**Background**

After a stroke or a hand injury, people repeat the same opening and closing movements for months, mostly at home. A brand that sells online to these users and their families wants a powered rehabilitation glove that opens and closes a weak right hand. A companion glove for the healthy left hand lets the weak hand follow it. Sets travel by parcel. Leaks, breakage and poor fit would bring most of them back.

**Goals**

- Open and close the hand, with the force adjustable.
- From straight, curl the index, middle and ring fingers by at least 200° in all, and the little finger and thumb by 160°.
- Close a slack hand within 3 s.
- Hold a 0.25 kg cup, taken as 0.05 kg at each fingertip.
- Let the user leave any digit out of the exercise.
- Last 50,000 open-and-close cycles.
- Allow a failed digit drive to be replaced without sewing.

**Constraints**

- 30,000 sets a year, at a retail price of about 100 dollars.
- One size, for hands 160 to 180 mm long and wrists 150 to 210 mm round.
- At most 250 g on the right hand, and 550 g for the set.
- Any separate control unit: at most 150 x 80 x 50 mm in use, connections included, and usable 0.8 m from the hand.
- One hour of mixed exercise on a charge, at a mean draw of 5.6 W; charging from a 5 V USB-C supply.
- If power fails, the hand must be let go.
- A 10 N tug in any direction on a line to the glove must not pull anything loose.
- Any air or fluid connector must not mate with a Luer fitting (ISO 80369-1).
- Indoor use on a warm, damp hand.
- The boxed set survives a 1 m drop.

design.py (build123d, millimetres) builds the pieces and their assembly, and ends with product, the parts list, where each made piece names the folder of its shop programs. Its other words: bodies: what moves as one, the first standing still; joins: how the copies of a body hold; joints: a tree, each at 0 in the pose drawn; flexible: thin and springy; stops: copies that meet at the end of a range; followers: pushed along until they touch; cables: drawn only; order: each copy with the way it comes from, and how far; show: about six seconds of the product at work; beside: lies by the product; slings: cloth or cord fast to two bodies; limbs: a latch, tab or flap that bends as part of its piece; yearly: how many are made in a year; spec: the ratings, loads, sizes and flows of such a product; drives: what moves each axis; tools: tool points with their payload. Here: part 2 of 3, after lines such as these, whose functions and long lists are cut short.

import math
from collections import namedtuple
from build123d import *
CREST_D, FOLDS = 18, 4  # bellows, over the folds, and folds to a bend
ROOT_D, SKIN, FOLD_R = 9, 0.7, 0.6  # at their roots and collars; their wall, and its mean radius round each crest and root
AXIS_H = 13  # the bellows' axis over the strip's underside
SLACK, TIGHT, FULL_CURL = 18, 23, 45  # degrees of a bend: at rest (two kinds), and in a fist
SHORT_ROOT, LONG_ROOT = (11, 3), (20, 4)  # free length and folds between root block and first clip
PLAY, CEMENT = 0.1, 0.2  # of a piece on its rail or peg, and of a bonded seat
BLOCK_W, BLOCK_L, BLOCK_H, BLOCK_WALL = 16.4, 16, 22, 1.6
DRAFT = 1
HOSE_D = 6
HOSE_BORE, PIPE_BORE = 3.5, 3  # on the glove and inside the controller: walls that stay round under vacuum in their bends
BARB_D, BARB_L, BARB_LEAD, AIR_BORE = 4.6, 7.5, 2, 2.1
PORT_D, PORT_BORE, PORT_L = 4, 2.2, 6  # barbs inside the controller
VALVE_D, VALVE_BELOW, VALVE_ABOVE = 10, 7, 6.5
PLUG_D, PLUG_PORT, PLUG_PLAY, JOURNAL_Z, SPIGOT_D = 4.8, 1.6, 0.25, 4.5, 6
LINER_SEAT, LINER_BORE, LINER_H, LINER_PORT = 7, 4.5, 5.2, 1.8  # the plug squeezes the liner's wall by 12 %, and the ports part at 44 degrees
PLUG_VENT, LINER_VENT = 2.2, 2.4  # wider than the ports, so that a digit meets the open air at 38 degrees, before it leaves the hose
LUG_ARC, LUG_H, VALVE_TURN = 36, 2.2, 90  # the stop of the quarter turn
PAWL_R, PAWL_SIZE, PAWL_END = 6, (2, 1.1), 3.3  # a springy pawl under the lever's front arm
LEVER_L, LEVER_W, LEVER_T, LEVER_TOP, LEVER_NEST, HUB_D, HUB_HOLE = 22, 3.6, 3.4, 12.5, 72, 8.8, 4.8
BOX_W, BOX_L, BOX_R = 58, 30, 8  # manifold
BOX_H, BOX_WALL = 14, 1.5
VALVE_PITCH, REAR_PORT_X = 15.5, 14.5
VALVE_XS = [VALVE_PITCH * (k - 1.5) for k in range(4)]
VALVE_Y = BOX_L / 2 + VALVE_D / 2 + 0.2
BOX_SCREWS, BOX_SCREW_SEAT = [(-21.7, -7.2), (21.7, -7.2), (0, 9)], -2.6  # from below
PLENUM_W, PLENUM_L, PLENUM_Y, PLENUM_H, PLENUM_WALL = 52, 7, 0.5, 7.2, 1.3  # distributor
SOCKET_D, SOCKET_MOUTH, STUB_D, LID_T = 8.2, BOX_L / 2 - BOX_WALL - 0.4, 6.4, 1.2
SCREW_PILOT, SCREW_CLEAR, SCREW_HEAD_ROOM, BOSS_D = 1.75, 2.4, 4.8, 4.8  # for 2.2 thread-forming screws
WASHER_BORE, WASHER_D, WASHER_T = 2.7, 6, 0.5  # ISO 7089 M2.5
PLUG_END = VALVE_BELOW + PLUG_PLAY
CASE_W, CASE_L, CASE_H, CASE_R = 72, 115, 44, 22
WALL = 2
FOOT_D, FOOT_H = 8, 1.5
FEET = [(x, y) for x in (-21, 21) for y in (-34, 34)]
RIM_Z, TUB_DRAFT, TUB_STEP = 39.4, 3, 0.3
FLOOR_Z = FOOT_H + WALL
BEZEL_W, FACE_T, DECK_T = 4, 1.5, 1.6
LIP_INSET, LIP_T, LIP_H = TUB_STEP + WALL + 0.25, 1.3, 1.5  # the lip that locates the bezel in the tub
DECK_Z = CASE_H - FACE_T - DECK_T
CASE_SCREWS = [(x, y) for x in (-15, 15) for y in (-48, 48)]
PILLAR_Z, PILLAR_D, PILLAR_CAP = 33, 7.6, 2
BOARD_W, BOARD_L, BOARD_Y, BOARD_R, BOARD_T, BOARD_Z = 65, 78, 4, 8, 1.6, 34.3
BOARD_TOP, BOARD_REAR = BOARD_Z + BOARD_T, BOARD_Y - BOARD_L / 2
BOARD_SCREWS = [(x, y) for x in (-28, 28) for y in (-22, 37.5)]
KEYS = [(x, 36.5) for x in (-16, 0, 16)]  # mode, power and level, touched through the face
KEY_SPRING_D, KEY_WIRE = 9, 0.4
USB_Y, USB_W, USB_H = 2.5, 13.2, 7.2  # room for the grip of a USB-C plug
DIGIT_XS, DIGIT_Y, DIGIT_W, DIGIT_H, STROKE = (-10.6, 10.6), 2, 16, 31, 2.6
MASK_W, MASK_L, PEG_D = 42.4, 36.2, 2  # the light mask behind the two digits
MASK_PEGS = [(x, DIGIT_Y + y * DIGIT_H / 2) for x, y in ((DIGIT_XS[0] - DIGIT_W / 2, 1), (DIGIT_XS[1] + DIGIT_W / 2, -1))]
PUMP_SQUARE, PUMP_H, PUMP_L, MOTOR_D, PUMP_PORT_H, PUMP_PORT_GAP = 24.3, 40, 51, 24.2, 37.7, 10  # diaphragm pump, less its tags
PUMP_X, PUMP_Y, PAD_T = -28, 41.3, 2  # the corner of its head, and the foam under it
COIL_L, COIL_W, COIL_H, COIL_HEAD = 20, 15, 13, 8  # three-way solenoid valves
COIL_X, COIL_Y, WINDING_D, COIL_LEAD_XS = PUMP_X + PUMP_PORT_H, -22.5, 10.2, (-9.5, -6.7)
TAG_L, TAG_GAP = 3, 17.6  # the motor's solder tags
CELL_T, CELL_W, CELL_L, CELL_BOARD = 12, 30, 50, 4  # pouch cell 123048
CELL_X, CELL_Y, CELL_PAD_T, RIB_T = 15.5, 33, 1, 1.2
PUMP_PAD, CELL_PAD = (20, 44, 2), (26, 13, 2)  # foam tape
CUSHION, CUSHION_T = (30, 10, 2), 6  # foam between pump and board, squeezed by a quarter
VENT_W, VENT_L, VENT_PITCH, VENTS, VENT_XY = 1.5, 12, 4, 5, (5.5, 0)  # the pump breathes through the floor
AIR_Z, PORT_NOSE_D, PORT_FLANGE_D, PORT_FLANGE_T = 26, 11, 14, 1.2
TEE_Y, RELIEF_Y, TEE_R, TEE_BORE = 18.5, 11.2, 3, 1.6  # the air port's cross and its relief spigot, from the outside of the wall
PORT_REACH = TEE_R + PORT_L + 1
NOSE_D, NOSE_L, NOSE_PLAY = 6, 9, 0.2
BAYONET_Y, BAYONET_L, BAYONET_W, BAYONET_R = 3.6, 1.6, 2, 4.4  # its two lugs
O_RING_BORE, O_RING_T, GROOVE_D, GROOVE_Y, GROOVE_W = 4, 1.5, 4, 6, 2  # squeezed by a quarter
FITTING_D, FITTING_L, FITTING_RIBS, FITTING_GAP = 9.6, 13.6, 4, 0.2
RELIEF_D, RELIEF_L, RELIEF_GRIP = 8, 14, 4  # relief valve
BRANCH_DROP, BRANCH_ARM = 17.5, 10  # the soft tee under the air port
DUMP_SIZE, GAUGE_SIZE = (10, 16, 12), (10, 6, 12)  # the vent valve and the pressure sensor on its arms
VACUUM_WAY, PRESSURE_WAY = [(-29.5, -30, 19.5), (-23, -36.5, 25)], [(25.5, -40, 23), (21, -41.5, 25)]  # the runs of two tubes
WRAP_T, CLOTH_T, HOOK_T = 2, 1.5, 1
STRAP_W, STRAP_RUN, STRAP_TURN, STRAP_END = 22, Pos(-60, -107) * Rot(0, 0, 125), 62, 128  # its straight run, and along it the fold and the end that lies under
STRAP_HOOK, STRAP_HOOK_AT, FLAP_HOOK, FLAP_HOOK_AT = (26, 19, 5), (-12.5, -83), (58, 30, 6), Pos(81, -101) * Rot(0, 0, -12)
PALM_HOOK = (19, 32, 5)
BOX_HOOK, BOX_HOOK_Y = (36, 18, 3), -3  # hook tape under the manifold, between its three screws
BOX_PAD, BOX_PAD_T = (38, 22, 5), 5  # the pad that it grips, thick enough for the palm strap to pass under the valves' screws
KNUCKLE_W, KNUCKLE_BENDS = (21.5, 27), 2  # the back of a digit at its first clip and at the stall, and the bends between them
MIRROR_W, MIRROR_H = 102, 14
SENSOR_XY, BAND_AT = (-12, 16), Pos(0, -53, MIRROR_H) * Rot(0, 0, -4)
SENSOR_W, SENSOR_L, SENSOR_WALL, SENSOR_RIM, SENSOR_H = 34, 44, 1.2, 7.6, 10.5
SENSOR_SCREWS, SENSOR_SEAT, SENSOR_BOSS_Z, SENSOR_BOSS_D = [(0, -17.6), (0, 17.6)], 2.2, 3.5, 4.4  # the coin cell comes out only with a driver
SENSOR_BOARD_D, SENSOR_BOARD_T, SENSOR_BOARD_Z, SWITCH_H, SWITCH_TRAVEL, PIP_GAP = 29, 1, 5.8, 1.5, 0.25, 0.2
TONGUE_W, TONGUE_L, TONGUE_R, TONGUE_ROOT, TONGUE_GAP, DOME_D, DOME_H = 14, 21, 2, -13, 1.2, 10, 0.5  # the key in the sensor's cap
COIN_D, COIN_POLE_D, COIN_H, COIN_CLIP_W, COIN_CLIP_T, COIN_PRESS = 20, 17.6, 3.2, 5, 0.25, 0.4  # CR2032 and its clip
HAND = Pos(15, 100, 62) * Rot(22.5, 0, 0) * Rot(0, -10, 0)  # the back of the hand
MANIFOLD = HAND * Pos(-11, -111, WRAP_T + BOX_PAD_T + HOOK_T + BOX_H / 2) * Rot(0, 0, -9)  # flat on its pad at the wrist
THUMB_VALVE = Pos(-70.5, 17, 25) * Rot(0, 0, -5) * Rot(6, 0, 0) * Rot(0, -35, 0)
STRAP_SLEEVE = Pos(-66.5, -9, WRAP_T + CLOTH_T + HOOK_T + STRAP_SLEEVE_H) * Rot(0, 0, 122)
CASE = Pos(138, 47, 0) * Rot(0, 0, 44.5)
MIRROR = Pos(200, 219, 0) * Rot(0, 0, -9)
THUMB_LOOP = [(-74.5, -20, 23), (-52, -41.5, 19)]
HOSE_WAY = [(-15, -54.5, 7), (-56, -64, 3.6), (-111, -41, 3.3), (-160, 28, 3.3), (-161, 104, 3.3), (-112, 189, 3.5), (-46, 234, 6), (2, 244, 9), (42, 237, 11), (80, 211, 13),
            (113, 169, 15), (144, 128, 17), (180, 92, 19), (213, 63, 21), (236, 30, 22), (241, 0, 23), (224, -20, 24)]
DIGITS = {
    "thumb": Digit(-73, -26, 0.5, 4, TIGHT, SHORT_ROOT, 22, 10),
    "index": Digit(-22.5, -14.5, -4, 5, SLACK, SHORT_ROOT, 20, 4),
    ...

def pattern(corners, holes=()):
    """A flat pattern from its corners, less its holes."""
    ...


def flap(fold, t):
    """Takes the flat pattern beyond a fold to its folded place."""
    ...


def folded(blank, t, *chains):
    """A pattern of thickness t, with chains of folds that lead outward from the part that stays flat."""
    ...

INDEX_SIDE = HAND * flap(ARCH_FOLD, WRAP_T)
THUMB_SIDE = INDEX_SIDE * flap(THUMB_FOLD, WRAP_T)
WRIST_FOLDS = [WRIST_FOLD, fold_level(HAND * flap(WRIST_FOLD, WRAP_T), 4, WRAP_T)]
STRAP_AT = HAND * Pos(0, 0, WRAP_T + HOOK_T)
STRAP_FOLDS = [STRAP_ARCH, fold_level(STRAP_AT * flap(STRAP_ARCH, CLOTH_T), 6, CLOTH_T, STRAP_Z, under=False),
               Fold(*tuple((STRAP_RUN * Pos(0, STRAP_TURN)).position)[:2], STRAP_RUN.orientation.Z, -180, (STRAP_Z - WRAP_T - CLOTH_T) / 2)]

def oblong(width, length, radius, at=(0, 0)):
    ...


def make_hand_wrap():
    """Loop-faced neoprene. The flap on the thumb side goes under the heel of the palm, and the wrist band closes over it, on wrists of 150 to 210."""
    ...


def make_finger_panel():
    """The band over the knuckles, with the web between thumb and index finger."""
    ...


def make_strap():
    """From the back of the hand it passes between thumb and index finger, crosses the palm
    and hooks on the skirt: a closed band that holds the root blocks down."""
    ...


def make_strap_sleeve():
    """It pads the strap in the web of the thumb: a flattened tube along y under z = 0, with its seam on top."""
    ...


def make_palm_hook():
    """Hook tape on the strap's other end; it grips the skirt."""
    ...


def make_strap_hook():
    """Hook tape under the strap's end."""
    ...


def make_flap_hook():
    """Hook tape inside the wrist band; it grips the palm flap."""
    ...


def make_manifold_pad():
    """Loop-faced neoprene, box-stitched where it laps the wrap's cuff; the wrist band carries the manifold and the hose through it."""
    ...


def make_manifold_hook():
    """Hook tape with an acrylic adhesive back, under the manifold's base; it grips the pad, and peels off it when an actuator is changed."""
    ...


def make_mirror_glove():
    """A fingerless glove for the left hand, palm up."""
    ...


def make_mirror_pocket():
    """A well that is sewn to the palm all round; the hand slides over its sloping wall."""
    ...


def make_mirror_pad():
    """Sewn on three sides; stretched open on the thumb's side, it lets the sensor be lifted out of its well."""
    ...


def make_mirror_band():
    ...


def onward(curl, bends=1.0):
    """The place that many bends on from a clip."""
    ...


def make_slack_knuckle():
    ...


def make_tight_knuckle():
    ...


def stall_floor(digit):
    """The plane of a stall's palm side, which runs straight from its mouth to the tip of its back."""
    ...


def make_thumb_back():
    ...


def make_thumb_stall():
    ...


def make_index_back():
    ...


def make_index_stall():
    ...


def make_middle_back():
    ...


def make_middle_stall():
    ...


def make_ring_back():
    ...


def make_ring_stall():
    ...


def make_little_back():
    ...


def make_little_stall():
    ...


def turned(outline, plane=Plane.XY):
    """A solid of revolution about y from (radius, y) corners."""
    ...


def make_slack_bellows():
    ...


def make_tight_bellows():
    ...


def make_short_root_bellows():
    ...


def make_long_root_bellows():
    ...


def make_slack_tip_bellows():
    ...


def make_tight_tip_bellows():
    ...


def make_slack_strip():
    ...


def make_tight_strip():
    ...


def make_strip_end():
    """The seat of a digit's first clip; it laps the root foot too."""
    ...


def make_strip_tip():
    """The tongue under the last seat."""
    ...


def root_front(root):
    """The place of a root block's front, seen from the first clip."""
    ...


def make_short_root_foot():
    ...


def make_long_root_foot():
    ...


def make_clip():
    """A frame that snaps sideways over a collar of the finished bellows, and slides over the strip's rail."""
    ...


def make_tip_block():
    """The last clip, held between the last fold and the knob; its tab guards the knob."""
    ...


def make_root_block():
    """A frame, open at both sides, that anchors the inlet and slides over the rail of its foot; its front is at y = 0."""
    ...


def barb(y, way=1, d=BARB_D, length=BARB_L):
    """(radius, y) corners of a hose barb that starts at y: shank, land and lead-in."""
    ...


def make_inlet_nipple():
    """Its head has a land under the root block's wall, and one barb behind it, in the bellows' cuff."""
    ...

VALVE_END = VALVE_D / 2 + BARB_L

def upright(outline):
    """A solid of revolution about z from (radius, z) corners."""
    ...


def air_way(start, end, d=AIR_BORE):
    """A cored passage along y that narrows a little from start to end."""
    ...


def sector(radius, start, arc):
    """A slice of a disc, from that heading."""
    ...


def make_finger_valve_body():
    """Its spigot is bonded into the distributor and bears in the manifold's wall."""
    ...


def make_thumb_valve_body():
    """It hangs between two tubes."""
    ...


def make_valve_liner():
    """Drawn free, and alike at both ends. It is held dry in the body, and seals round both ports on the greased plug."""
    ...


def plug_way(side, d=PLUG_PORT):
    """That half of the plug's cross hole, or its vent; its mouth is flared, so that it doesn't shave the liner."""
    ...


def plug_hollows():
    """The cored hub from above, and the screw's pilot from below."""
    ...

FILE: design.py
def make_valve_plug():
    """It runs in the body at both ends, so that a push on the lever doesn't unload the liner."""
    r, journal, hub, draft = PLUG_D / 2, (LINER_SEAT - PLUG_PLAY) / 2 + 0.05, VALVE_ABOVE + 0.3, math.tan(math.radians(0.6))
    with BuildPart() as plug:
        add(upright([(0, -PLUG_END), (r - 0.35, -PLUG_END), (r + (0.5 - PLUG_END) * draft, 0.5 - PLUG_END), (r + JOURNAL_Z * draft, JOURNAL_Z), (journal - 0.04, JOURNAL_Z),
                     (journal, hub), (HUB_D / 2 - 0.1, hub), (HUB_D / 2, LEVER_TOP - LEVER_T), (HUB_D / 2 - 0.1, LEVER_TOP - 0.6),
                     (HUB_D / 2 - 0.7, LEVER_TOP), (0, LEVER_TOP)]))
        with BuildPart() as lever:
            with BuildSketch(Plane.XY.offset(LEVER_TOP - LEVER_T)):
                SlotOverall(LEVER_L, LEVER_W, rotation=90)
            extrude(amount=LEVER_T - 0.2, taper=2)
            fillet(lever.edges().group_by(Axis.Z)[-1], 0.8)
        with BuildSketch(Plane.XY.offset(LEVER_TOP - LEVER_T)):
            add(sector(VALVE_D / 2, 270 - LUG_ARC / 2, LUG_ARC))
        extrude(amount=hub - LUG_H - LEVER_TOP + LEVER_T)
        with BuildSketch(Plane.XY.offset(PAWL_END)):
            with Locations((0, PAWL_R)):
                SlotOverall(*PAWL_SIZE)
        extrude(amount=LEVER_TOP - LEVER_T - PAWL_END, taper=-0.6)
        add([*plug_hollows(), plug_way(1), plug_way(-1), Rot(0, 0, -90) * plug_way(1, PLUG_VENT)], mode=Mode.SUBTRACT)  # shut, the third faces the digit
    return plug.part


def manifold_outline(inset):
    with BuildSketch() as outline:
        Rectangle(BOX_W - 2 * inset, BOX_L - 2 * inset)
        fillet(outline.vertices().group_by(Axis.Y)[0], BOX_R - inset)
        fillet(outline.vertices().group_by(Axis.Y)[-1], max(2 - inset, 0.5))
    return outline.sketch


def manifold_block(way, inset):
    """Half of the manifold above (1) or below (-1) its parting, or the room in it."""
    with BuildPart() as half:
        extrude(manifold_outline(inset), amount=way * (BOX_H / 2 - inset), taper=1.5)
        if not inset:
            fillet(half.edges().group_by(Axis.Z)[-(way > 0)], 1)
    return half.part


def manifold_notches():
    front = [Pos(x, BOX_L / 2) * Cylinder(SPIGOT_D / 2 + 0.1, 4, rotation=(90, 0, 0), mode=Mode.PRIVATE) for x in VALVE_XS]
    return front + [Pos(x, -BOX_L / 2) * Cylinder(STUB_D / 2 + 0.1, 4, rotation=(90, 0, 0), mode=Mode.PRIVATE) for x in (-REAR_PORT_X, REAR_PORT_X)]


def make_manifold_cover():
    with BuildPart() as cover:
        add(manifold_block(1, 0))
        add(manifold_block(1, BOX_WALL), mode=Mode.SUBTRACT)
        add(manifold_notches(), mode=Mode.SUBTRACT)
        with BuildSketch(Plane.XY.offset(BOX_H / 2)):  # the label's recess
            add(manifold_outline(2.2))
        extrude(amount=-0.25, mode=Mode.SUBTRACT)
        with BuildSketch(Plane.XY.offset(-1)):
            with Locations(BOX_SCREWS):
                Circle(BOSS_D / 2)
        extrude(amount=BOX_H / 2 - BOX_WALL + 1, taper=-DRAFT)
        with Locations([(x, y, -1) for x, y in BOX_SCREWS]):
            Cylinder(SCREW_PILOT / 2, 6.3, align=(Align.CENTER, Align.CENTER, Align.MIN), mode=Mode.SUBTRACT)
    return cover.part


def screw_wells(points, mouth, seat):
    """Drafted wells for screw heads, from the mouth up to the seat."""
    r = SCREW_HEAD_ROOM / 2
    return [Pos(x, y) * upright([(0, mouth), (r + (seat - mouth) * 0.012, mouth), (r, seat), (0, seat)]) for x, y in points]


def make_manifold_base():
    with BuildPart() as base:
        add(manifold_block(-1, 0))
        add(manifold_block(-1, BOX_WALL), mode=Mode.SUBTRACT)
        add(manifold_notches(), mode=Mode.SUBTRACT)
        with BuildSketch():
            with Locations(BOX_SCREWS):
                Circle(BOSS_D / 2 + 1.1)
        extrude(amount=BOX_WALL - BOX_H / 2, taper=-DRAFT)
        with BuildSketch(Plane.XY.offset(-PLENUM_H / 2)):  # two ribs under the distributor
            with Locations((-9, PLENUM_Y), (9, PLENUM_Y)):
                Rectangle(1, PLENUM_L)
        extrude(amount=PLENUM_H / 2 + BOX_WALL - BOX_H / 2, taper=-DRAFT)
        with Locations(BOX_SCREWS):
            Cylinder(BOSS_D / 2 + 0.15, 2, mode=Mode.SUBTRACT)
            Cylinder(SCREW_CLEAR / 2, BOX_H, mode=Mode.SUBTRACT)
        add(screw_wells(BOX_SCREWS, -BOX_H / 2, BOX_SCREW_SEAT), mode=Mode.SUBTRACT)
    return base.part


def plenum_room():
    with BuildPart() as room:
        with BuildSketch(Plane.XY.offset(PLENUM_WALL - PLENUM_H / 2)):
            with Locations((0, PLENUM_Y)):
                RectangleRounded(PLENUM_W - 2 * PLENUM_WALL, PLENUM_L - 2 * PLENUM_WALL, 0.7)
        extrude(amount=PLENUM_H - PLENUM_WALL, taper=-DRAFT)
    return room.part


def distributor_ways(front):
    if not front:
        return [Pos(x, 0) * air_way(-BOX_L / 2 - BARB_L, PLENUM_Y) for x in (-REAR_PORT_X, REAR_PORT_X)]
    r, mouth, floor = (SPIGOT_D + CEMENT) / 2, SOCKET_MOUTH, VALVE_Y - VALVE_END
    way = turned([(0, PLENUM_Y), (AIR_BORE / 2, PLENUM_Y), (AIR_BORE / 2 + 0.1, floor), (r, floor), (r, mouth - 0.3), (r + 0.2, mouth), (0, mouth)])
    return [Pos(x, 0) * way for x in VALVE_XS]


def make_distributor():
    """One chamber joins the hose to the four finger valves and the thumb line."""
    rear, front = PLENUM_Y - PLENUM_L / 2 + 1, PLENUM_Y + PLENUM_L / 2 - 1
    with BuildPart() as part:
        with BuildSketch():
            with Locations((0, PLENUM_Y)):
                RectangleRounded(PLENUM_W, PLENUM_L, 2)
        extrude(amount=PLENUM_H / 2, both=True, taper=DRAFT)
        with Locations([(x, 0) for x in VALVE_XS]):
            add(turned([(0, front), (STUB_D / 2, front), (STUB_D / 2, front + 2.2), (SOCKET_D / 2, front + 3.2), (SOCKET_D / 2, SOCKET_MOUTH), (0, SOCKET_MOUTH)]))
        with Locations((-REAR_PORT_X, 0), (REAR_PORT_X, 0)):
            add(turned([(0, rear), (STUB_D / 2, rear), (STUB_D / 2, -BOX_L / 2), *barb(-BOX_L / 2, -1), (0, -BOX_L / 2 - BARB_L)]))
        add([plenum_room(), *distributor_ways(True), *distributor_ways(False)], mode=Mode.SUBTRACT)
    return part.part


def make_distributor_lid():
    with BuildPart() as lid:
        with BuildSketch():
            RectangleRounded(PLENUM_W - 0.2, PLENUM_L - 0.2, 1.9)
        extrude(amount=LID_T, taper=DRAFT)
        with BuildSketch():  # the tongue that locates it
            RectangleRounded(PLENUM_W - 2 * PLENUM_WALL, PLENUM_L - 2 * PLENUM_WALL, 0.7)
        extrude(amount=-0.6, taper=5)
    return lid.part


def two_arcs(a, leaving, b, arriving):
    """Two tangent arcs from a to b."""
    span, both, turn = b - a, leaving + arriving, 2 * (1 - leaving.dot(arriving))
    leg = span.dot(span) / (span.dot(both) + math.sqrt(span.dot(both) ** 2 + turn * span.dot(span)))
    first, second = a + leaving * leg, b - arriving * leg
    return [Edge.make_tangent_arc(a, leaving, (first + second) / 2), Edge.make_tangent_arc((first + second) / 2, second - first, b)]


def hose(start, end, via=(), bore=HOSE_BORE, barb_length=BARB_L):
    """A tube between two barbs; each place is a barb's root, with +y toward its tip."""
    roots, tips = [[(place * Pos(0, y)).position for place in (start, end)] for y in (0.2, barb_length - BARB_LEAD / 2)]
    points = [tips[0], *map(Vector, via), tips[1]]
    ways = [tips[0] - roots[0], *[(b - a) / (b - a).length ** 2 + (c - b) / (c - b).length ** 2 for a, b, c in zip(points, points[1:], points[2:])], roots[1] - tips[1]]
    ways = [v.normalized() for v in ways]
    arcs = [arc for k in range(len(points) - 1) for arc in two_arcs(points[k], ways[k], points[k + 1], ways[k + 1])]
    with BuildPart() as tube:
        with BuildSketch(Plane(roots[0], z_dir=ways[0])):
            Circle(HOSE_D / 2)
            Circle(bore / 2, mode=Mode.SUBTRACT)
        sweep(path=Wire([Edge.make_line(roots[0], tips[0]), *arcs, Edge.make_line(tips[1], roots[1])]))
    return tube.part


# ================================================================ controller
TUB_SLOPE = math.tan(math.radians(TUB_DRAFT))
PORT_AT = Pos(0, TUB_STEP - CASE_L / 2 + (RIM_Z - AIR_Z) * TUB_SLOPE, AIR_Z) * Rot(TUB_DRAFT, 0, 0)  # square to the drafted wall, on its outside
PUMP_AT = Pos(PUMP_X, PUMP_Y, FLOOR_Z + PAD_T + PUMP_SQUARE / 2)
PUMP_PAD_AT = Pos(PUMP_X + PUMP_SQUARE / 2, PUMP_Y - PUMP_L / 2, FLOOR_Z)  # under head and motor
CUSHION_AT = PUMP_AT * Pos(PUMP_H / 2, CUSHION[1] / 2 + 4.5 - PUMP_SQUARE, PUMP_SQUARE / 2)
CELL_PAD_AT = Pos(CELL_X, CELL_Y - (CELL_L + CELL_BOARD) / 2, FLOOR_Z + CELL_PAD[1] / 2 + 4) * Rot(0, -90, 0) * Rot(0, 0, 90)
BRANCH_AT = PORT_AT * Pos(0, TEE_Y, -BRANCH_DROP)
DUMP_AT, GAUGE_AT = (Pos(s * (BRANCH_ARM + 0.2), BRANCH_AT.position.Y, FLOOR_Z + DUMP_SIZE[2] / 2) * Rot(0, 0, 90 * s) for s in (-1, 1))
COILS_AT = [Pos(COIL_X, COIL_Y, FLOOR_Z + COIL_H * (k + 0.5)) for k in range(2)]  # inlet valve below, outlet valve above


def case_outline(inset):
    with BuildSketch() as outline:
        RectangleRounded(CASE_W - 2 * inset, CASE_L - 2 * inset, CASE_R - inset)
    return outline.sketch


def tub_block(inset):
    """The tub as a solid, or the room in it."""
    with BuildPart() as block:
        extrude(Pos(0, 0, RIM_Z) * case_outline(TUB_STEP + inset), amount=FOOT_H + inset - RIM_Z, taper=TUB_DRAFT)
        fillet(block.edges().group_by(Axis.Z)[0], 4 - inset)
    return block.part


def usb_notch(flare):
    """The opening for the charging plug, mostly in the tub and partly in the bezel."""
    with BuildPart() as notch:
        with BuildSketch(Plane.YZ.offset(-CASE_W / 2 - 1)) as opening:
            with Locations((USB_Y, BOARD_TOP + 1.6)):
                Trapezoid(USB_W, USB_H, 90 + flare)
            fillet(opening.vertices(), 1.2)
        extrude(amount=WALL + 3.5)
    return notch.part


def port_hole():
    r = PORT_NOSE_D / 2 + 0.2
    return Pos(PORT_AT.position) * turned([(0, -1), (r + 0.12, -1), (r, WALL + 0.6), (0, WALL + 0.6)])


def tub_ribs():
    """(middle, size, height) of the ribs that hold pump, solenoid valves and cell."""
    motor_x, motor_y = PUMP_X + PUMP_SQUARE / 2, PUMP_Y - PUMP_L + 12
    return [((PUMP_X + PUMP_H + 1.2, PUMP_Y - 12), (RIB_T, 16), 12), ((-3, PUMP_Y + 1.2), (16, RIB_T), 12), ((2, PUMP_Y - PUMP_SQUARE - 1.2), (8, RIB_T), 5),
            ((motor_x + MOTOR_D / 2 + 1.2, motor_y), (RIB_T, 12), 16), *[((COIL_X - x, COIL_Y + s * (COIL_W / 2 + 1)), (8, RIB_T), 18) for s, x in ((-1, 11), (1, 19))],
            ((CELL_X - CELL_PAD_T - 0.8, CELL_Y - CELL_L / 2 - CELL_BOARD / 2), (RIB_T, 28), 18)]


def vent_slots():
    with BuildPart() as slots:
        with BuildSketch(Plane.XY.offset(FLOOR_Z)):
            with Locations(VENT_XY), GridLocations(0, VENT_PITCH, 1, VENTS):
                SlotOverall(VENT_L, VENT_W)
        extrude(amount=-WALL, taper=3)
    return slots.part


def make_tub():
    with BuildPart() as tub:
        add(tub_block(0))
        add(tub_block(WALL), mode=Mode.SUBTRACT)
        with BuildSketch(Plane.XY.offset(PILLAR_Z)):
            with Locations(CASE_SCREWS):
                Circle(PILLAR_D / 2)
        extrude(amount=FLOOR_Z - PILLAR_Z - 0.5, taper=-0.7)
        for middle, size, height in tub_ribs():
            with BuildSketch(Plane.XY.offset(FLOOR_Z + height)):
                with Locations(middle):
                    Rectangle(*size)
            extrude(amount=-height, taper=-0.6)
        add([*screw_wells(CASE_SCREWS, FOOT_H, PILLAR_Z - PILLAR_CAP), usb_notch(2), port_hole(), vent_slots()], mode=Mode.SUBTRACT)
        with Locations([(x, y, PILLAR_Z) for x, y in CASE_SCREWS]):
            Hole(SCREW_CLEAR / 2, PILLAR_CAP)
    return tub.part


def face_outline(play=0.0):
    return case_outline(BEZEL_W - play)


def bezel_windows():
    """Openings in the deck, for the light mask and the three touch springs."""
    with BuildPart() as windows:
        with BuildSketch(Plane.XY.offset(DECK_Z)):
            with Locations((0, DIGIT_Y)):
                RectangleRounded(MASK_W + 1.6, MASK_L + 1.6, 2)
            with Locations(KEYS):
                Circle(KEY_SPRING_D / 2 + 1)
        extrude(amount=DECK_T, taper=-2)
    return windows.part


def bezel_room():
    """The room under the deck."""
    with BuildPart() as room:
        extrude(Pos(0, 0, DECK_Z) * case_outline(LIP_INSET + LIP_T), amount=RIM_Z - LIP_H - DECK_Z - 1, taper=-DRAFT)
    return room.part


BEZEL_BOSSES = [*[(x, y, PILLAR_Z) for x, y in CASE_SCREWS], *[(x, y, BOARD_TOP) for x, y in BOARD_SCREWS]]


def bezel_pilots():
    return [Solid.make_cone(SCREW_PILOT / 2 + 0.04, SCREW_PILOT / 2 - 0.04, DECK_Z + 0.5 - foot[2], Plane(foot)) for foot in BEZEL_BOSSES]


def make_bezel():
    with BuildPart() as bezel:
        extrude(Pos(0, 0, RIM_Z) * case_outline(0), amount=CASE_H - RIM_Z, taper=2)
        fillet(bezel.edges().group_by(Axis.Z)[-1], 2.4)
        extrude(Pos(0, 0, RIM_Z) * case_outline(LIP_INSET), amount=-LIP_H, taper=5)
        extrude(Pos(0, 0, CASE_H - FACE_T) * face_outline(0.25), amount=FACE_T, taper=-2, mode=Mode.SUBTRACT)
        add([bezel_room(), bezel_windows(), usb_notch(-2)], mode=Mode.SUBTRACT)
        for foot in BEZEL_BOSSES:
            with BuildSketch(Plane(foot)):
                Circle(BOSS_D / 2 - 0.1)
            extrude(amount=DECK_Z - foot[2], taper=-DRAFT)
        add(bezel_pilots(), mode=Mode.SUBTRACT)
    return bezel.part


def make_face_plate():
    with BuildPart() as face:
        extrude(face_outline(), amount=FACE_T)
    return face.part


def segments():
    """(x, y, upright) of segments a to g of each digit."""
    w, h = DIGIT_W / 2, DIGIT_H / 2
    return [[(x + dx, DIGIT_Y + dy, bool(dx)) for dx, dy in ((0, h), (w, h / 2), (w, -h / 2), (0, -h), (-w, -h / 2), (-w, h / 2), (0, 0))] for x in DIGIT_XS]


def make_light_mask():
    """Gives each LED of the two digits a cell of its own."""
    height = CASE_H - FACE_T - BOARD_TOP - 0.3
    with BuildPart() as mask:
        with BuildSketch():
            with Locations((0, DIGIT_Y)):
                RectangleRounded(MASK_W + 0.2, MASK_L + 0.2, 1.5)
            for x, y, standing in sum(segments(), []):
                with Locations((x, y)):
                    SlotOverall((DIGIT_H / 2 if standing else DIGIT_W) - STROKE - 0.4, STROKE, rotation=90 * standing, mode=Mode.SUBTRACT)
            with Locations([(x, DIGIT_Y + s * DIGIT_H / 4) for x in DIGIT_XS for s in (-1, 1)]):
                RectangleRounded(DIGIT_W - STROKE - 2.8, DIGIT_H / 2 - STROKE - 2.8, 1, mode=Mode.SUBTRACT)
            with Locations([(0, DIGIT_Y + k * DIGIT_H / 2) for k in (-1, 0, 1)]):
                Circle(1.2, mode=Mode.SUBTRACT)
        extrude(amount=height, taper=0.6)
        with Locations(MASK_PEGS):
            Cylinder(PEG_D / 2, BOARD_T, align=(Align.CENTER, Align.CENTER, Align.MAX))
    return mask.part


def make_control_board():
    with BuildPart() as board:
        with BuildSketch():
            with Locations((0, BOARD_Y)):
                RectangleRounded(BOARD_W, BOARD_L, BOARD_R)
            with Locations(BOARD_SCREWS):
                Circle(SCREW_CLEAR / 2, mode=Mode.SUBTRACT)
            with Locations(MASK_PEGS):
                Circle(PEG_D / 2 + 0.1, mode=Mode.SUBTRACT)
        extrude(amount=BOARD_T)
    return board.part


def make_touch_spring():
    """Free length 8, pressed against the face."""
    with BuildPart() as spring:
        with BuildSketch():
            Circle(KEY_SPRING_D / 2)
            Circle(KEY_SPRING_D / 2 - KEY_WIRE, mode=Mode.SUBTRACT)
        extrude(amount=CASE_H - FACE_T - BOARD_TOP)
    return spring.part


def bayonet_socket():
    """The bore for the fitting's nose, and the two slots by which the lugs enter; the O-ring passes them free, and is squeezed by the cone behind."""
    r, depth, lugs = (NOSE_D + NOSE_PLAY) / 2, NOSE_L + 0.3 - FITTING_GAP, BAYONET_Y + BAYONET_L + 0.1 - FITTING_GAP
    entry = O_RING_BORE / 2 + O_RING_T + PLAY
    with BuildPart() as socket:
        add(turned([(0, 0), (entry + 0.4, 0), (entry + 0.05, 0.4), (entry, lugs), (r + 0.02, lugs + 0.9), (r - 0.02, depth), (AIR_BORE / 2 + 0.1, depth),
                    (AIR_BORE / 2, TEE_Y + 1.4), (0, TEE_Y + 1.4)]))
        with BuildSketch(Plane.XZ.offset(-lugs)):
            Rectangle(2 * BAYONET_R + NOSE_PLAY, BAYONET_W + NOSE_PLAY)
        extrude(amount=lugs, taper=-0.6)
    return socket.part


def bayonet_windows():
    """Each lug turns from its slot into one of these, against its end."""
    with BuildPart() as window:
        with BuildSketch():
            with Locations((-(BAYONET_W + NOSE_PLAY) / 2, BAYONET_Y - FITTING_GAP + BAYONET_L / 2)):
                Rectangle(BAYONET_R + BAYONET_W / 2 + NOSE_PLAY, BAYONET_L + 0.2, align=(Align.MIN, Align.CENTER))
        extrude(amount=PORT_NOSE_D / 2, taper=-0.6)
    return [window.part, Rot(0, 180, 0) * window.part]


def port_ways():
    """The cored passages of the air port: from the left, from the right, and two from below."""
    branch, down = air_way(PORT_REACH, 0, TEE_BORE), Rot(-90, 0, 0)
    return [Pos(0, y) * turn * branch for y, turn in ((TEE_Y, Rot(0, 0, 90)), (TEE_Y, Rot(0, 0, -90)), (TEE_Y, down), (RELIEF_Y, down))]


def make_air_port():
    """The hose's socket, with barbs for the two solenoid valves and the branch, and a spigot for the relief valve."""
    nose, flange, reach = PORT_NOSE_D / 2, WALL + PORT_FLANGE_T, PORT_REACH
    with BuildPart() as port:
        add(turned([(0, 0), (nose, 0), (nose, WALL), (PORT_FLANGE_D / 2, WALL), (PORT_FLANGE_D / 2, flange - 0.1), (nose, flange), (nose, GROOVE_Y),
                    (nose - 1, NOSE_L + 0.6), (TEE_R - 0.3, NOSE_L + 2), (TEE_R - 0.3, TEE_Y + TEE_R - 0.5), (TEE_R - 0.8, TEE_Y + TEE_R), (0, TEE_Y + TEE_R)]))
        arm = turned([(0, -reach), *barb(PORT_L - reach, -1, PORT_D, PORT_L)[::-1], *barb(reach - PORT_L, 1, PORT_D, PORT_L), (0, reach)])
        add(Pos(0, TEE_Y) * Rot(0, 0, 90) * arm)
        add(Pos(0, TEE_Y) * upright([(0, 0), (PORT_D / 2 + 0.05, 0), (PORT_D / 2 - 0.03, BARB_LEAD - reach), (PORT_D / 2 - 0.5, -reach), (0, -reach)]))
        add(Pos(0, RELIEF_Y) * upright([(0, 0), (PORT_D / 2 + 0.08, 0), (PORT_D / 2 - 0.03, -reach), (0, -reach)]))
        add([bayonet_socket(), *bayonet_windows(), *port_ways()], mode=Mode.SUBTRACT)
    return port.part


def fitting_ways():
    return [air_way(-FITTING_L - BARB_L, -NOSE_L / 2), air_way(NOSE_L, -NOSE_L / 2)]


def make_hose_fitting():
    """The ribbed plug on the hose, turned home; y = 0 is the shoulder of its nose."""
    r, nose, step = FITTING_D / 2, NOSE_D / 2, FITTING_L / FITTING_RIBS
    ribs = [corner for k in range(FITTING_RIBS) for corner in ((r - 0.2 * k, -k * step - 0.2), (r - 0.2 * k, -k * step - 1.8), (r - 1.4, -k * step - 2.2), (r - 1.4, -(k + 1) * step))]
    groove = [(nose, GROOVE_Y + GROOVE_W), (GROOVE_D / 2, GROOVE_Y + GROOVE_W), (GROOVE_D / 2, GROOVE_Y), (nose, GROOVE_Y)]
    with BuildPart() as fitting:
        with BuildSketch(Plane.XZ.offset(-BAYONET_Y)):
            RectangleRounded(BAYONET_W, 2 * BAYONET_R, 0.8)
        extrude(amount=-BAYONET_L)
        add(turned([(0, NOSE_L), (nose - 0.4, NOSE_L), (nose, NOSE_L - 0.4), *groove, (nose, 0), (r - 0.6, 0), *ribs, *barb(-FITTING_L, -1), (0, -FITTING_L - BARB_L)]))
        add(fitting_ways(), mode=Mode.SUBTRACT)
    return fitting.part


def make_fitting_seal():
    with BuildPart() as ring:
        Torus((O_RING_BORE + O_RING_T) / 2, O_RING_T / 2)
    return ring.part


def make_air_branch():
    """Joins the vent valve and the pressure sensor to the air port."""
    with BuildPart() as tee:
        Cylinder(HOSE_D / 2, 2 * BRANCH_ARM, rotation=(0, 90, 0))
        Cylinder(HOSE_D / 2 - 0.1, BRANCH_DROP - TEE_R - 1.2, align=(Align.CENTER, Align.CENTER, Align.MIN))
        Cylinder(PIPE_BORE / 2, 2 * BRANCH_ARM, rotation=(0, 90, 0), mode=Mode.SUBTRACT)
        Cylinder(PIPE_BORE / 2 + 0.1, BRANCH_DROP, align=(Align.CENTER, Align.CENTER, Align.MIN), mode=Mode.SUBTRACT)
    return tee.part


def small_barb():
    return turned([(PORT_BORE / 2, 0), *barb(0, 1, PORT_D, PORT_L), (PORT_BORE / 2, PORT_L)])


PUMP_PORTS = [Pos(PUMP_PORT_H, -PUMP_SQUARE, s * PUMP_PORT_GAP / 2) * Rot(0, 0, 180) for s in (-1, 1)]  # inlet, outlet
COIL_PORTS = {"common": Pos(0, COIL_W / 2 - 1), "closed": Pos(COIL_HEAD / 2, 0) * Rot(0, 0, -90), "open": Pos(-COIL_HEAD / 2 - COIL_L, 0) * Rot(0, 0, 90)}


def make_pump_head():
    """The diaphragm pump lies on its side: crank case, head and two ports."""
    with BuildPart() as head:
        Box(PUMP_H, PUMP_SQUARE, PUMP_SQUARE, align=(Align.MIN, Align.MAX, Align.CENTER))
        fillet(head.edges().filter_by(Axis.X), 1)
        with Locations((0, -PUMP_SQUARE + 4.3, 0)):  # the motor's seat
            Box(MOTOR_D + 0.6, 5, PUMP_SQUARE, align=(Align.MIN, Align.MAX, Align.CENTER), mode=Mode.SUBTRACT)
        with Locations([(PUMP_H, -PUMP_SQUARE / 2 + a, b) for a in (-9.4, 9.4) for b in (-9.4, 9.4)]):  # the wells of its four screws
            Cylinder(2, 2, rotation=(0, 90, 0), mode=Mode.SUBTRACT)
        add([place * small_barb() for place in PUMP_PORTS])
    return head.part


def make_pump_motor():
    r, front = MOTOR_D / 2, 4.3 - PUMP_SQUARE
    with BuildPart() as motor:
        add(Pos(PUMP_SQUARE / 2, 0) * turned([(0, front), (r, front), (r, 0.6 - PUMP_L), (r - 0.6, -PUMP_L), (3.2, -PUMP_L), (3.2, -PUMP_L - 2), (0, -PUMP_L - 2)]))
        with Locations([(PUMP_SQUARE / 2 + s * TAG_GAP / 2, -PUMP_L, 0) for s in (-1, 1)]):  # solder tags
            Box(2.4, TAG_L, 0.4, align=(Align.CENTER, Align.MAX, Align.CENTER))
    return motor.part

def make_solenoid_head():
    with BuildPart() as head:
        Box(COIL_HEAD, COIL_W - 2, COIL_H)
        fillet(head.edges().filter_by(Axis.X), 1.5)
        add([COIL_PORTS[name] * small_barb() for name in ("common", "closed")])
    return head.part


def make_solenoid_coil():
    with BuildPart() as coil:
        with Locations((-COIL_HEAD / 2 - COIL_L / 2, 0)):
            Box(COIL_L, COIL_W, COIL_H)
            Box(COIL_L - 2.4, COIL_W, COIL_H - 2.4, mode=Mode.SUBTRACT)
            Cylinder(WINDING_D / 2, COIL_L, rotation=(0, 90, 0))
        add(COIL_PORTS["open"] * small_barb())
    return coil.part


def nozzled(size):
    """A small bought unit behind its one barb."""
    with BuildPart() as unit:
        Box(*size, align=(Align.CENTER, Align.MAX, Align.CENTER))
        fillet(unit.edges().filter_by(Axis.Y), 1)
        add(small_barb())
    return unit.part


def make_vent_valve():
    return nozzled(DUMP_SIZE)


def make_pressure_sensor():
    return nozzled(GAUGE_SIZE)


def make_relief_valve():
    r, socket = RELIEF_D / 2, (PORT_D + CEMENT) / 2
    return upright([(0, -5), (socket, -5), (socket, 0), (r - 1, 0), (r, -3), (r, -RELIEF_L), (0.8, -RELIEF_L), (0.8, 2 - RELIEF_L), (0, 2 - RELIEF_L)])


def make_cell():
    """It stands on a long edge; y = 0 is the end with the protection board."""
    with BuildPart() as cell:
        with Locations((0, -CELL_BOARD, 0)):
            Box(CELL_T, CELL_L - CELL_BOARD, CELL_W, align=(Align.MIN, Align.MAX, Align.MIN))
        fillet(cell.edges().filter_by(Axis.Y), 2.4)
        with Locations((CELL_T / 2, 0, CELL_W / 2)):
            Box(CELL_T * 0.8, CELL_BOARD, CELL_W - 3, align=(Align.CENTER, Align.MAX, Align.CENTER))
    return cell.part


def make_pump_pad():
    return folded(pattern(oblong(*PUMP_PAD)), PAD_T)


def make_pump_cushion():
    return folded(pattern(oblong(*CUSHION)), CUSHION_T)


def make_cell_pad():
    return folded(pattern(oblong(*CELL_PAD)), CELL_PAD_T)


def make_foot():
    return upright([(0, 0), (FOOT_D / 2, 0), (FOOT_D * 0.42, -FOOT_H), (0, -FOOT_H)])


def tapping_screw(length):
    """Pan head 2.2, thread-forming."""
    with BuildPart() as screw:
        add(upright([(0, -length), (0.2, -length), (1.1, 1.76 - length), (1.1, 0), (2.1, 0), (2.1, 1.06), (1.4, 1.83), (0, 1.83)]))
        with BuildSketch(Plane.XY.offset(1.83)):
            Rectangle(2.2, 0.5)
            Rectangle(0.5, 2.2)
        extrude(amount=-1, mode=Mode.SUBTRACT)
    return screw.part


def make_valve_washer():
    with BuildPart() as ring:
        Cylinder(WASHER_D / 2, WASHER_T, align=(Align.CENTER, Align.CENTER, Align.MIN))
        Hole(WASHER_BORE / 2)
    return ring.part


# ================================================================ the mirror glove's sensor
def sensor_shell(height, inset):
    """Cup or cap as a solid, from the rim to that height, or the room in it."""
    with BuildPart() as shell:
        with BuildSketch(Plane.XY.offset(SENSOR_RIM)):
            SlotOverall(SENSOR_L - 2 * inset, SENSOR_W - 2 * inset, rotation=90)
        extrude(amount=height - SENSOR_RIM, taper=DRAFT)
        if not inset:
            fillet(shell.edges().group_by(Axis.Z)[-(height > SENSOR_RIM)], 0.8)
    return shell.part


def sensor_wells():
    return screw_wells(SENSOR_SCREWS, 0, SENSOR_SEAT)


def make_sensor_cup():
    """The board lies on four stepped ribs, with the coin cell under it."""
    board, pillar = SENSOR_BOARD_D / 2, SENSOR_BOSS_Z + 1
    with BuildPart() as cup:
        add(sensor_shell(0, 0))
        add(sensor_shell(SENSOR_WALL, SENSOR_WALL), mode=Mode.SUBTRACT)
        with BuildSketch(Plane.XY.offset(SENSOR_BOARD_Z + SENSOR_BOARD_T)):
            with PolarLocations(board, 4, start_angle=45):
                Rectangle(3.2, 1)
        extrude(amount=SENSOR_WALL - SENSOR_BOARD_Z - SENSOR_BOARD_T, taper=-DRAFT)
        with Locations((0, 0, SENSOR_BOARD_Z)):
            Cone(board + 0.1, board + 0.25, SENSOR_BOARD_T, align=(Align.CENTER, Align.CENTER, Align.MIN), mode=Mode.SUBTRACT)
        with BuildSketch(Plane.XY.offset(SENSOR_BOARD_Z - 1)):  # two ribs keep the coin cell under its clip
            with GridLocations(0, COIN_D + RIB_T + 0.3, 1, 2):
                Rectangle(8, RIB_T)
        extrude(amount=SENSOR_WALL + 1 - SENSOR_BOARD_Z, taper=-DRAFT)
        with BuildSketch(Plane.XY.offset(pillar)):
            with Locations(SENSOR_SCREWS):
                Circle(BOSS_D / 2 + 1.1)
        extrude(amount=SENSOR_WALL - pillar, taper=-DRAFT)
        with Locations([(x, y, pillar) for x, y in SENSOR_SCREWS]):
            CounterBoreHole(SCREW_CLEAR / 2, SENSOR_BOSS_D / 2 + 0.15, 1)
        add(sensor_wells(), mode=Mode.SUBTRACT)
    return cup.part


def make_sensor_cap():
    """A slot frees a tongue in its roof, whose pip presses the switch when the fist closes; four posts hold the board down."""
    top, roof = SENSOR_BOARD_Z + SENSOR_BOARD_T, SENSOR_H - SENSOR_WALL
    pip = top + SWITCH_H + PIP_GAP
    with BuildPart() as cap:
        add(sensor_shell(SENSOR_H, 0))
        add(sensor_shell(roof, SENSOR_WALL), mode=Mode.SUBTRACT)
        with BuildSketch(Plane.XY.offset(roof)):
            with Locations((0, TONGUE_ROOT)):
                RectangleRounded(TONGUE_W + 2 * TONGUE_GAP, 2 * (TONGUE_L + TONGUE_GAP), TONGUE_R + TONGUE_GAP)
                RectangleRounded(TONGUE_W, 2 * TONGUE_L, TONGUE_R, mode=Mode.SUBTRACT)
                Rectangle(SENSOR_W, SENSOR_L, align=(Align.CENTER, Align.MIN), mode=Mode.INTERSECT)
        extrude(amount=SENSOR_WALL, mode=Mode.SUBTRACT)
        add(upright([(0, pip), (1, pip), (1.2, roof), (DOME_D / 2, roof), (DOME_D / 2, SENSOR_H), (DOME_D / 2 - 2, SENSOR_H + DOME_H), (0, SENSOR_H + DOME_H)]))
        with BuildSketch(Plane.XY.offset(top)):
            with PolarLocations(SENSOR_BOARD_D / 2 - 0.2, 4, start_angle=45):
                Circle(0.8)
        extrude(amount=roof - top, taper=-DRAFT)
        with BuildSketch(Plane.XY.offset(SENSOR_BOSS_Z)):
            with Locations(SENSOR_SCREWS):
                Circle(SENSOR_BOSS_D / 2)
        extrude(amount=roof - SENSOR_BOSS_Z, taper=-0.6)
        with Locations([(x, y, roof) for x, y in SENSOR_SCREWS]):
            Cylinder(SCREW_PILOT / 2, roof, align=(Align.CENTER, Align.CENTER, Align.MAX), mode=Mode.SUBTRACT)
    return cap.part


def make_coin_cell():
    """It hangs under the board, its small pole on the board's pad."""
    return upright([(0, 0), (COIN_POLE_D / 2, 0), (COIN_POLE_D / 2, -0.3), (COIN_D / 2, -0.4), (COIN_D / 2, 0.4 - COIN_H), (COIN_D / 2 - 0.4, -COIN_H), (0, -COIN_H)])


def make_coin_clip():
    """A bridge with two solder feet; the bow in its middle presses on the cell's can."""
    leg, roof = COIN_D / 2 + 0.4, COIN_H + 0.5
    half = [(leg + 1.2, 0), (leg, 0), (leg, -roof), (5, -roof), (2, COIN_PRESS - COIN_H)]
    back = [(x + dx, z - COIN_CLIP_T) for (x, z), dx in zip(half, (0, COIN_CLIP_T, COIN_CLIP_T, 0, 0))]
    with BuildPart() as clip:
        with BuildSketch(Plane.XZ):
            Polygon(*half, *[(-x, z) for x, z in half[::-1] + back], *back[::-1], align=None)
        extrude(amount=COIN_CLIP_W / 2, both=True)
    return clip.part


def make_sensor_board():
    with BuildPart() as board:
        Cylinder(SENSOR_BOARD_D / 2, SENSOR_BOARD_T, align=(Align.CENTER, Align.CENTER, Align.MIN))
    return board.part


# ================================================================ places
FIRST = {name: {"thumb": THUMB_SIDE, "index": INDEX_SIDE}.get(name, HAND) * Pos(digit.x, digit.y, WRAP_T) * Rot(0, 0, digit.heading) for name, digit in DIGITS.items()}
CLIPS = {name: [FIRST[name] * onward(digit.curl, k) for k in range(digit.bends + 1)] for name, digit in DIGITS.items()}  # the last is the tip block
BENDS = {name: [place * onward(digit.curl, 0.5) for place in CLIPS[name][:-1]] for name, digit in DIGITS.items()}
ROOTS = {name: FIRST[name] * root_front(digit.root) for name, digit in DIGITS.items()}
BACKS = {name: CLIPS[name][KNUCKLE_BENDS] for name in DIGITS}
STALLS = {name: BACKS[name] * stall_floor(digit) for name, digit in DIGITS.items()}
VALVES = dict(zip(DIGITS, [THUMB_VALVE, *[MANIFOLD * Pos(x, VALVE_Y) for x in VALVE_XS]]))
FINGERS = list(DIGITS)[1:]
BACKWARD, UPSIDE_DOWN = Rot(0, 0, 180), Rot(180, 0, 0)
REAR_PORTS = [MANIFOLD * Pos(x, -BOX_L / 2) * BACKWARD for x in (-REAR_PORT_X, REAR_PORT_X)]
BOX_HOOK_AT = MANIFOLD * Pos(0, BOX_HOOK_Y, -BOX_H / 2 - HOOK_T)  # the wrap keeps its arch under the flat pad
FITTING_AT = CASE * PORT_AT * Pos(0, -FITTING_GAP)
TEE_PORTS = [PORT_AT * Pos(s * (TEE_R + 1), TEE_Y) * Rot(0, 0, -90 * s) for s in (-1, 1)]
WRIST_FLAP = HAND * flap(WRIST_FOLDS[0], WRAP_T) * flap(WRIST_FOLDS[1], WRAP_T)
PALM_HOOK_AT = math.prod((flap(fold, CLOTH_T) for fold in STRAP_FOLDS), start=STRAP_AT) * STRAP_RUN * Pos(0, STRAP_END - PALM_HOOK[1] / 2 - 4, -HOOK_T)
POCKET_AT = MIRROR * Pos(*SENSOR_XY, CLOTH_T)
SENSOR = POCKET_AT * Pos(0, 0, CLOTH_T)


def digit_tube(name):
    return hose(VALVES[name] * Pos(0, VALVE_D / 2), ROOTS[name] * Pos(0, -BLOCK_L, AXIS_H) * BACKWARD)


def make_thumb_loop():
    return hose(THUMB_VALVE * BACKWARD * Pos(0, VALVE_D / 2), REAR_PORTS[0], THUMB_LOOP)


def make_main_hose():
    return hose(REAR_PORTS[1], FITTING_AT * Pos(0, -FITTING_L) * BACKWARD, HOSE_WAY)


def pipe(start, end, via=()):
    return hose(start, end, via, PIPE_BORE, PORT_L)


def make_inlet_pipe():
    return pipe(PUMP_AT * PUMP_PORTS[0], COILS_AT[0] * COIL_PORTS["common"])


def make_outlet_pipe():
    return pipe(PUMP_AT * PUMP_PORTS[1], COILS_AT[1] * COIL_PORTS["common"])


def make_vacuum_pipe():
    return pipe(COILS_AT[0] * COIL_PORTS["open"], TEE_PORTS[0], VACUUM_WAY)


def make_pressure_pipe():
    return pipe(COILS_AT[1] * COIL_PORTS["closed"], TEE_PORTS[1], PRESSURE_WAY)


def those(**like):
    """The digits that have these sizes."""
    return [name for name, digit in DIGITS.items() if all(getattr(digit, key) == value for key, value in like.items())]


if __name__ == "__main__":
    clip, tip_block, root_block, nipple = make_clip(), make_tip_block(), make_root_block(), make_inlet_nipple()
    slack_bellows, tight_bellows, short_root, long_root = make_slack_bellows(), make_tight_bellows(), make_short_root_bellows(), make_long_root_bellows()
    slack_tip, tight_tip, short_foot, long_foot = make_slack_tip_bellows(), make_tight_tip_bellows(), make_short_root_foot(), make_long_root_foot()
    slack_strip, tight_strip, strip_end, strip_tip = make_slack_strip(), make_tight_strip(), make_strip_end(), make_strip_tip()
    slack_knuckle, tight_knuckle = make_slack_knuckle(), make_tight_knuckle()
    finger_valve_body, valve_plug, foot, touch_spring = make_finger_valve_body(), make_valve_plug(), make_foot(), make_touch_spring()
    washer, valve_liner = make_valve_washer(), make_valve_liner()
    valve_screw, short_screw, case_screw = tapping_screw(5), tapping_screw(6.5), tapping_screw(9.5)
    solenoid_head, solenoid_coil = make_solenoid_head(), make_solenoid_coil()
    assembly = Compound(children=[
        HAND * make_hand_wrap(),  # Hand wrap-1
        HAND * make_finger_panel(),  # Finger panel-1
        WRIST_FLAP * FLAP_HOOK_AT * Pos(0, 0, -HOOK_T) * make_flap_hook(),  # Flap hook-1
        STRAP_AT * make_strap(),  # Strap-1
        HAND * Pos(0, 0, WRAP_T) * make_strap_hook(),  # Strap hook-1
        STRAP_SLEEVE * make_strap_sleeve(),  # Strap sleeve-1
        PALM_HOOK_AT * make_palm_hook(),  # Palm hook-1
        *[FIRST[name] * slack_knuckle for name in those(curl=SLACK)],  # Slack knuckle
        *[FIRST[name] * tight_knuckle for name in those(curl=TIGHT)],  # Tight knuckle
        BACKS["thumb"] * make_thumb_back(),  # Thumb back-1
        STALLS["thumb"] * make_thumb_stall(),  # Thumb stall-1
        BACKS["index"] * make_index_back(),  # Index back-1
        STALLS["index"] * make_index_stall(),  # Index stall-1
        BACKS["middle"] * make_middle_back(),  # Middle back-1
        STALLS["middle"] * make_middle_stall(),  # Middle stall-1
        BACKS["ring"] * make_ring_back(),  # Ring back-1
        STALLS["ring"] * make_ring_stall(),  # Ring stall-1
        BACKS["little"] * make_little_back(),  # Little back-1
        STALLS["little"] * make_little_stall(),  # Little stall-1
        *[FIRST[name] * short_foot for name in those(root=SHORT_ROOT)],  # Short root foot
        *[FIRST[name] * long_foot for name in those(root=LONG_ROOT)],  # Long root foot
        *[place * slack_strip for name in those(curl=SLACK) for place in CLIPS[name][1:]],  # Slack strip
        *[place * tight_strip for name in those(curl=TIGHT) for place in CLIPS[name][1:]],  # Tight strip
        *[FIRST[name] * strip_end for name in DIGITS],  # Strip end
        *[CLIPS[name][-1] * strip_tip for name in DIGITS],  # Strip tip
        *[FIRST[name] * short_root for name in those(root=SHORT_ROOT)],  # Short root bellows
        *[FIRST[name] * long_root for name in those(root=LONG_ROOT)],  # Long root bellows
        *[place * slack_bellows for name in those(curl=SLACK) for place in CLIPS[name][:-2]],  # Slack bellows
        *[place * tight_bellows for name in those(curl=TIGHT) for place in CLIPS[name][:-2]],  # Tight bellows
        *[CLIPS[name][-2] * slack_tip for name in those(curl=SLACK)],  # Slack tip bellows
        *[CLIPS[name][-2] * tight_tip for name in those(curl=TIGHT)],  # Tight tip bellows
        *[place * clip for name in DIGITS for place in CLIPS[name][:-1]],  # Clip
        *[CLIPS[name][-1] * tip_block for name in DIGITS],  # Tip block
        *[ROOTS[name] * root_block for name in DIGITS],  # Root block
        *[ROOTS[name] * Pos(0, 0, AXIS_H) * nipple for name in DIGITS],  # Inlet nipple
        THUMB_VALVE * make_thumb_valve_body(),  # Thumb valve body-1
        *[VALVES[name] * finger_valve_body for name in FINGERS],  # Finger valve body
        *[place * valve_liner for place in VALVES.values()],  # Valve liner
        *[place * valve_plug for place in VALVES.values()],  # Valve plug
        *[place * Pos(0, 0, -PLUG_END - WASHER_T) * washer for place in VALVES.values()],  # Valve washer
        *[place * Pos(0, 0, -PLUG_END - WASHER_T) * UPSIDE_DOWN * valve_screw for place in VALVES.values()],  # Valve screw
        MANIFOLD * make_manifold_base(),  # Manifold base-1
        MANIFOLD * make_manifold_cover(),  # Manifold cover-1
        MANIFOLD * make_distributor(),  # Distributor-1
        MANIFOLD * Pos(0, PLENUM_Y, PLENUM_H / 2) * make_distributor_lid(),  # Distributor lid-1
        *[MANIFOLD * Pos(x, y, BOX_SCREW_SEAT) * UPSIDE_DOWN * short_screw for x, y in BOX_SCREWS],  # Manifold screw
        BOX_HOOK_AT * make_manifold_hook(),  # Manifold hook-1
        BOX_HOOK_AT * Pos(0, 0, -BOX_PAD_T) * make_manifold_pad(),  # Manifold pad-1
        digit_tube("thumb"),  # Thumb tube-1
        digit_tube("index"),  # Index tube-1
        digit_tube("middle"),  # Middle tube-1
        digit_tube("ring"),  # Ring tube-1
        digit_tube("little"),  # Little tube-1
        make_thumb_loop(),  # Thumb loop-1
        make_main_hose(),  # Main hose-1
        FITTING_AT * make_hose_fitting(),  # Hose fitting-1
        FITTING_AT * Pos(0, GROOVE_Y + GROOVE_W / 2) * Rot(90, 0, 0) * make_fitting_seal(),  # Fitting seal-1
        CASE * make_tub(),  # Tub-1
        CASE * make_bezel(),  # Bezel-1
        CASE * Pos(0, 0, CASE_H - FACE_T) * make_face_plate(),  # Face plate-1
        CASE * Pos(0, 0, BOARD_Z) * make_control_board(),  # Control board-1
        CASE * Pos(0, 0, BOARD_TOP) * make_light_mask(),  # Light mask-1
        *[CASE * Pos(x, y, BOARD_TOP) * touch_spring for x, y in KEYS],  # Touch spring
        *[CASE * Pos(x, y, BOARD_Z) * UPSIDE_DOWN * short_screw for x, y in BOARD_SCREWS],  # Board screw
        *[CASE * Pos(x, y, PILLAR_Z - PILLAR_CAP) * UPSIDE_DOWN * case_screw for x, y in CASE_SCREWS],  # Case screw
        *[CASE * Pos(x, y, FOOT_H) * foot for x, y in FEET],  # Foot
        CASE * PUMP_PAD_AT * make_pump_pad(),  # Pump pad-1
        CASE * PUMP_AT * make_pump_head(),  # Pump head-1
        CASE * PUMP_AT * make_pump_motor(),  # Pump motor-1
        CASE * CUSHION_AT * make_pump_cushion(),  # Pump cushion-1
        *[CASE * place * solenoid_head for place in COILS_AT],  # Solenoid head
        *[CASE * place * solenoid_coil for place in COILS_AT],  # Solenoid coil
        CASE * PORT_AT * make_air_port(),  # Air port-1
        CASE * PORT_AT * Pos(0, RELIEF_Y, RELIEF_GRIP - PORT_REACH) * make_relief_valve(),  # Relief valve-1
        CASE * BRANCH_AT * make_air_branch(),  # Air branch-1
        CASE * DUMP_AT * make_vent_valve(),  # Vent valve-1
        CASE * GAUGE_AT * make_pressure_sensor(),  # Pressure sensor-1
        CASE * make_inlet_pipe(),  # Inlet pipe-1
        CASE * make_outlet_pipe(),  # Outlet pipe-1
        CASE * make_vacuum_pipe(),  # Vacuum pipe-1
        CASE * make_pressure_pipe(),  # Pressure pipe-1
        CASE * CELL_PAD_AT * make_cell_pad(),  # Cell pad-1
        CASE * Pos(CELL_X, CELL_Y, FLOOR_Z) * make_cell(),  # Cell-1
        MIRROR * Pos(0, 0, MIRROR_H - CLOTH_T) * make_mirror_glove(),  # Mirror glove-1
        POCKET_AT * make_mirror_pocket(),  # Mirror pocket-1
        MIRROR * Pos(*SENSOR_XY, MIRROR_H) * make_mirror_pad(),  # Mirror pad-1
        MIRROR * BAND_AT * make_mirror_band(),  # Mirror band-1
        SENSOR * make_sensor_cup(),  # Sensor cup-1
        SENSOR * make_sensor_cap(),  # Sensor cap-1
        *[SENSOR * Pos(x, y, SENSOR_SEAT) * UPSIDE_DOWN * short_screw for x, y in SENSOR_SCREWS],  # Sensor screw
        SENSOR * Pos(0, 0, SENSOR_BOARD_Z) * make_sensor_board(),  # Sensor board-1
        SENSOR * Pos(0, 0, SENSOR_BOARD_Z) * make_coin_clip(),  # Coin clip-1
        SENSOR * Pos(0, 0, SENSOR_BOARD_Z) * make_coin_cell(),  # Coin cell-1
    ])


# ================================================================ the product
def numbered(counts, piece):
    """The next copy of that piece."""
    counts[piece] = counts.get(piece, 0) + 1
    return f"{piece}-{counts[piece]}"


def digit_copies():
    """The copies of each digit, from root to tip."""
    counts, copies = {}, {}
    for name, digit in DIGITS.items():
        kind, size = "Slack" if digit.curl == SLACK else "Tight", "Short" if digit.root == SHORT_ROOT else "Long"
        lists = {"bellows": [f"{size} root bellows", *[f"{kind} bellows"] * (digit.bends - 1), f"{kind} tip bellows"],
                 "strips": ["Strip end", *[f"{kind} strip"] * digit.bends, "Strip tip"], "clips": [*["Clip"] * digit.bends, "Tip block"],
                 "cloth": [f"{kind} knuckle", f"{name.capitalize()} back", f"{name.capitalize()} stall"], "root": ["Root block", "Inlet nipple", f"{size} root foot"],
                 "valve": [("Thumb" if name == "thumb" else "Finger") + " valve body", "Valve liner", "Valve plug", "Valve washer", "Valve screw"]}
        copies[name] = {key: [numbered(counts, piece) for piece in pieces] for key, pieces in lists.items()}
    return copies


def digit_links(name):
    """The bodies of a digit's clips."""
    return ["frame", *[f"{name} {k + 1}" for k in range(DIGITS[name].bends)]]


def point(place, x=0.0, y=0.0, z=0.0):
    return [round(v, 3) for v in (place * Pos(x, y, z)).position]


def way(place, x=0.0, y=0.0, z=0.0):
    return [round(v, 5) for v in (place * Pos(x, y, z)).position - place.position]


def put(copies, place, direction, travel=25):
    return {"put": [copies] if isinstance(copies, str) else copies, "from": way(place, *direction), "travel": travel}


def copies_of(piece, count):
    return [f"{piece}-{k + 1}" for k in range(count)]


def made(piece, material, finish, **words):
    return {piece: {"folder": piece.lower().replace(" ", "_"), "material": material, "finish": finish, **words}}


def tubing(piece, bore=HOSE_BORE, finish="black rubber"):
    return {piece: {"bought": f"silicone tube {HOSE_D} x {bore}, Shore 60 A, cut to length", "material": "silicone", "finish": finish, "tube": HOSE_D}}


RIGHT, LEFT, AHEAD, BEHIND, ABOVE, BELOW = (1, 0, 0), (-1, 0, 0), (0, 1, 0), (0, -1, 0), (0, 0, 1), (0, 0, -1)
BLACK, BLUE, STRIP_BLUE, CLOTH_BLACK = "#1b1b1d plastic", "#1541b8 fabric", "#1f86d6 plastic", "#17171a fabric"
PUMP = "micro diaphragm air pump 6 V 3 W, 3 l/min, -65 to +120 kPa, 55 x 40 x 24.3"
SOLENOID = "miniature three-way solenoid air valve 6 V 1.1 W, -70 to +120 kPa"
COPIES = digit_copies()

# The level key sets the pressure at which the sensor stops the pump: 40 to 80 kPa closing, -30 to -60 kPa opening. The relief valve backs it up.
VACUUM_KPA, WORK_KPA, RELIEF_KPA = 60, 80, 100
# A group of folds pushes with 129 mm2, and stays round in a clenched hand at full vacuum. Swollen by pressure, its flanks pass on 85 % of that.
# On a hand a bend turns about the finger, 10 mm under the strip: from rest to a fist, lattice and cloth stretch by up to 5 mm a bend at under 5 N, so the
# stall keeps its place on the finger. The folds then spring back with 0.65 N mm a degree when opened and 1.65 when shut. That leaves 0.09 N m when straight
# at full vacuum, 0.07 N m in a fist at full pressure, and 0.1 N m at the relief valve's; the lowest level closes a slack hand to 40 degrees a bend.
FOLD_AREA, FOLD_YIELD, SPRING_OPEN, SPRING_SHUT = math.pi / 4 * ((CREST_D + ROOT_D) / 2 - SKIN) ** 2, 0.85, 0.65, 1.65
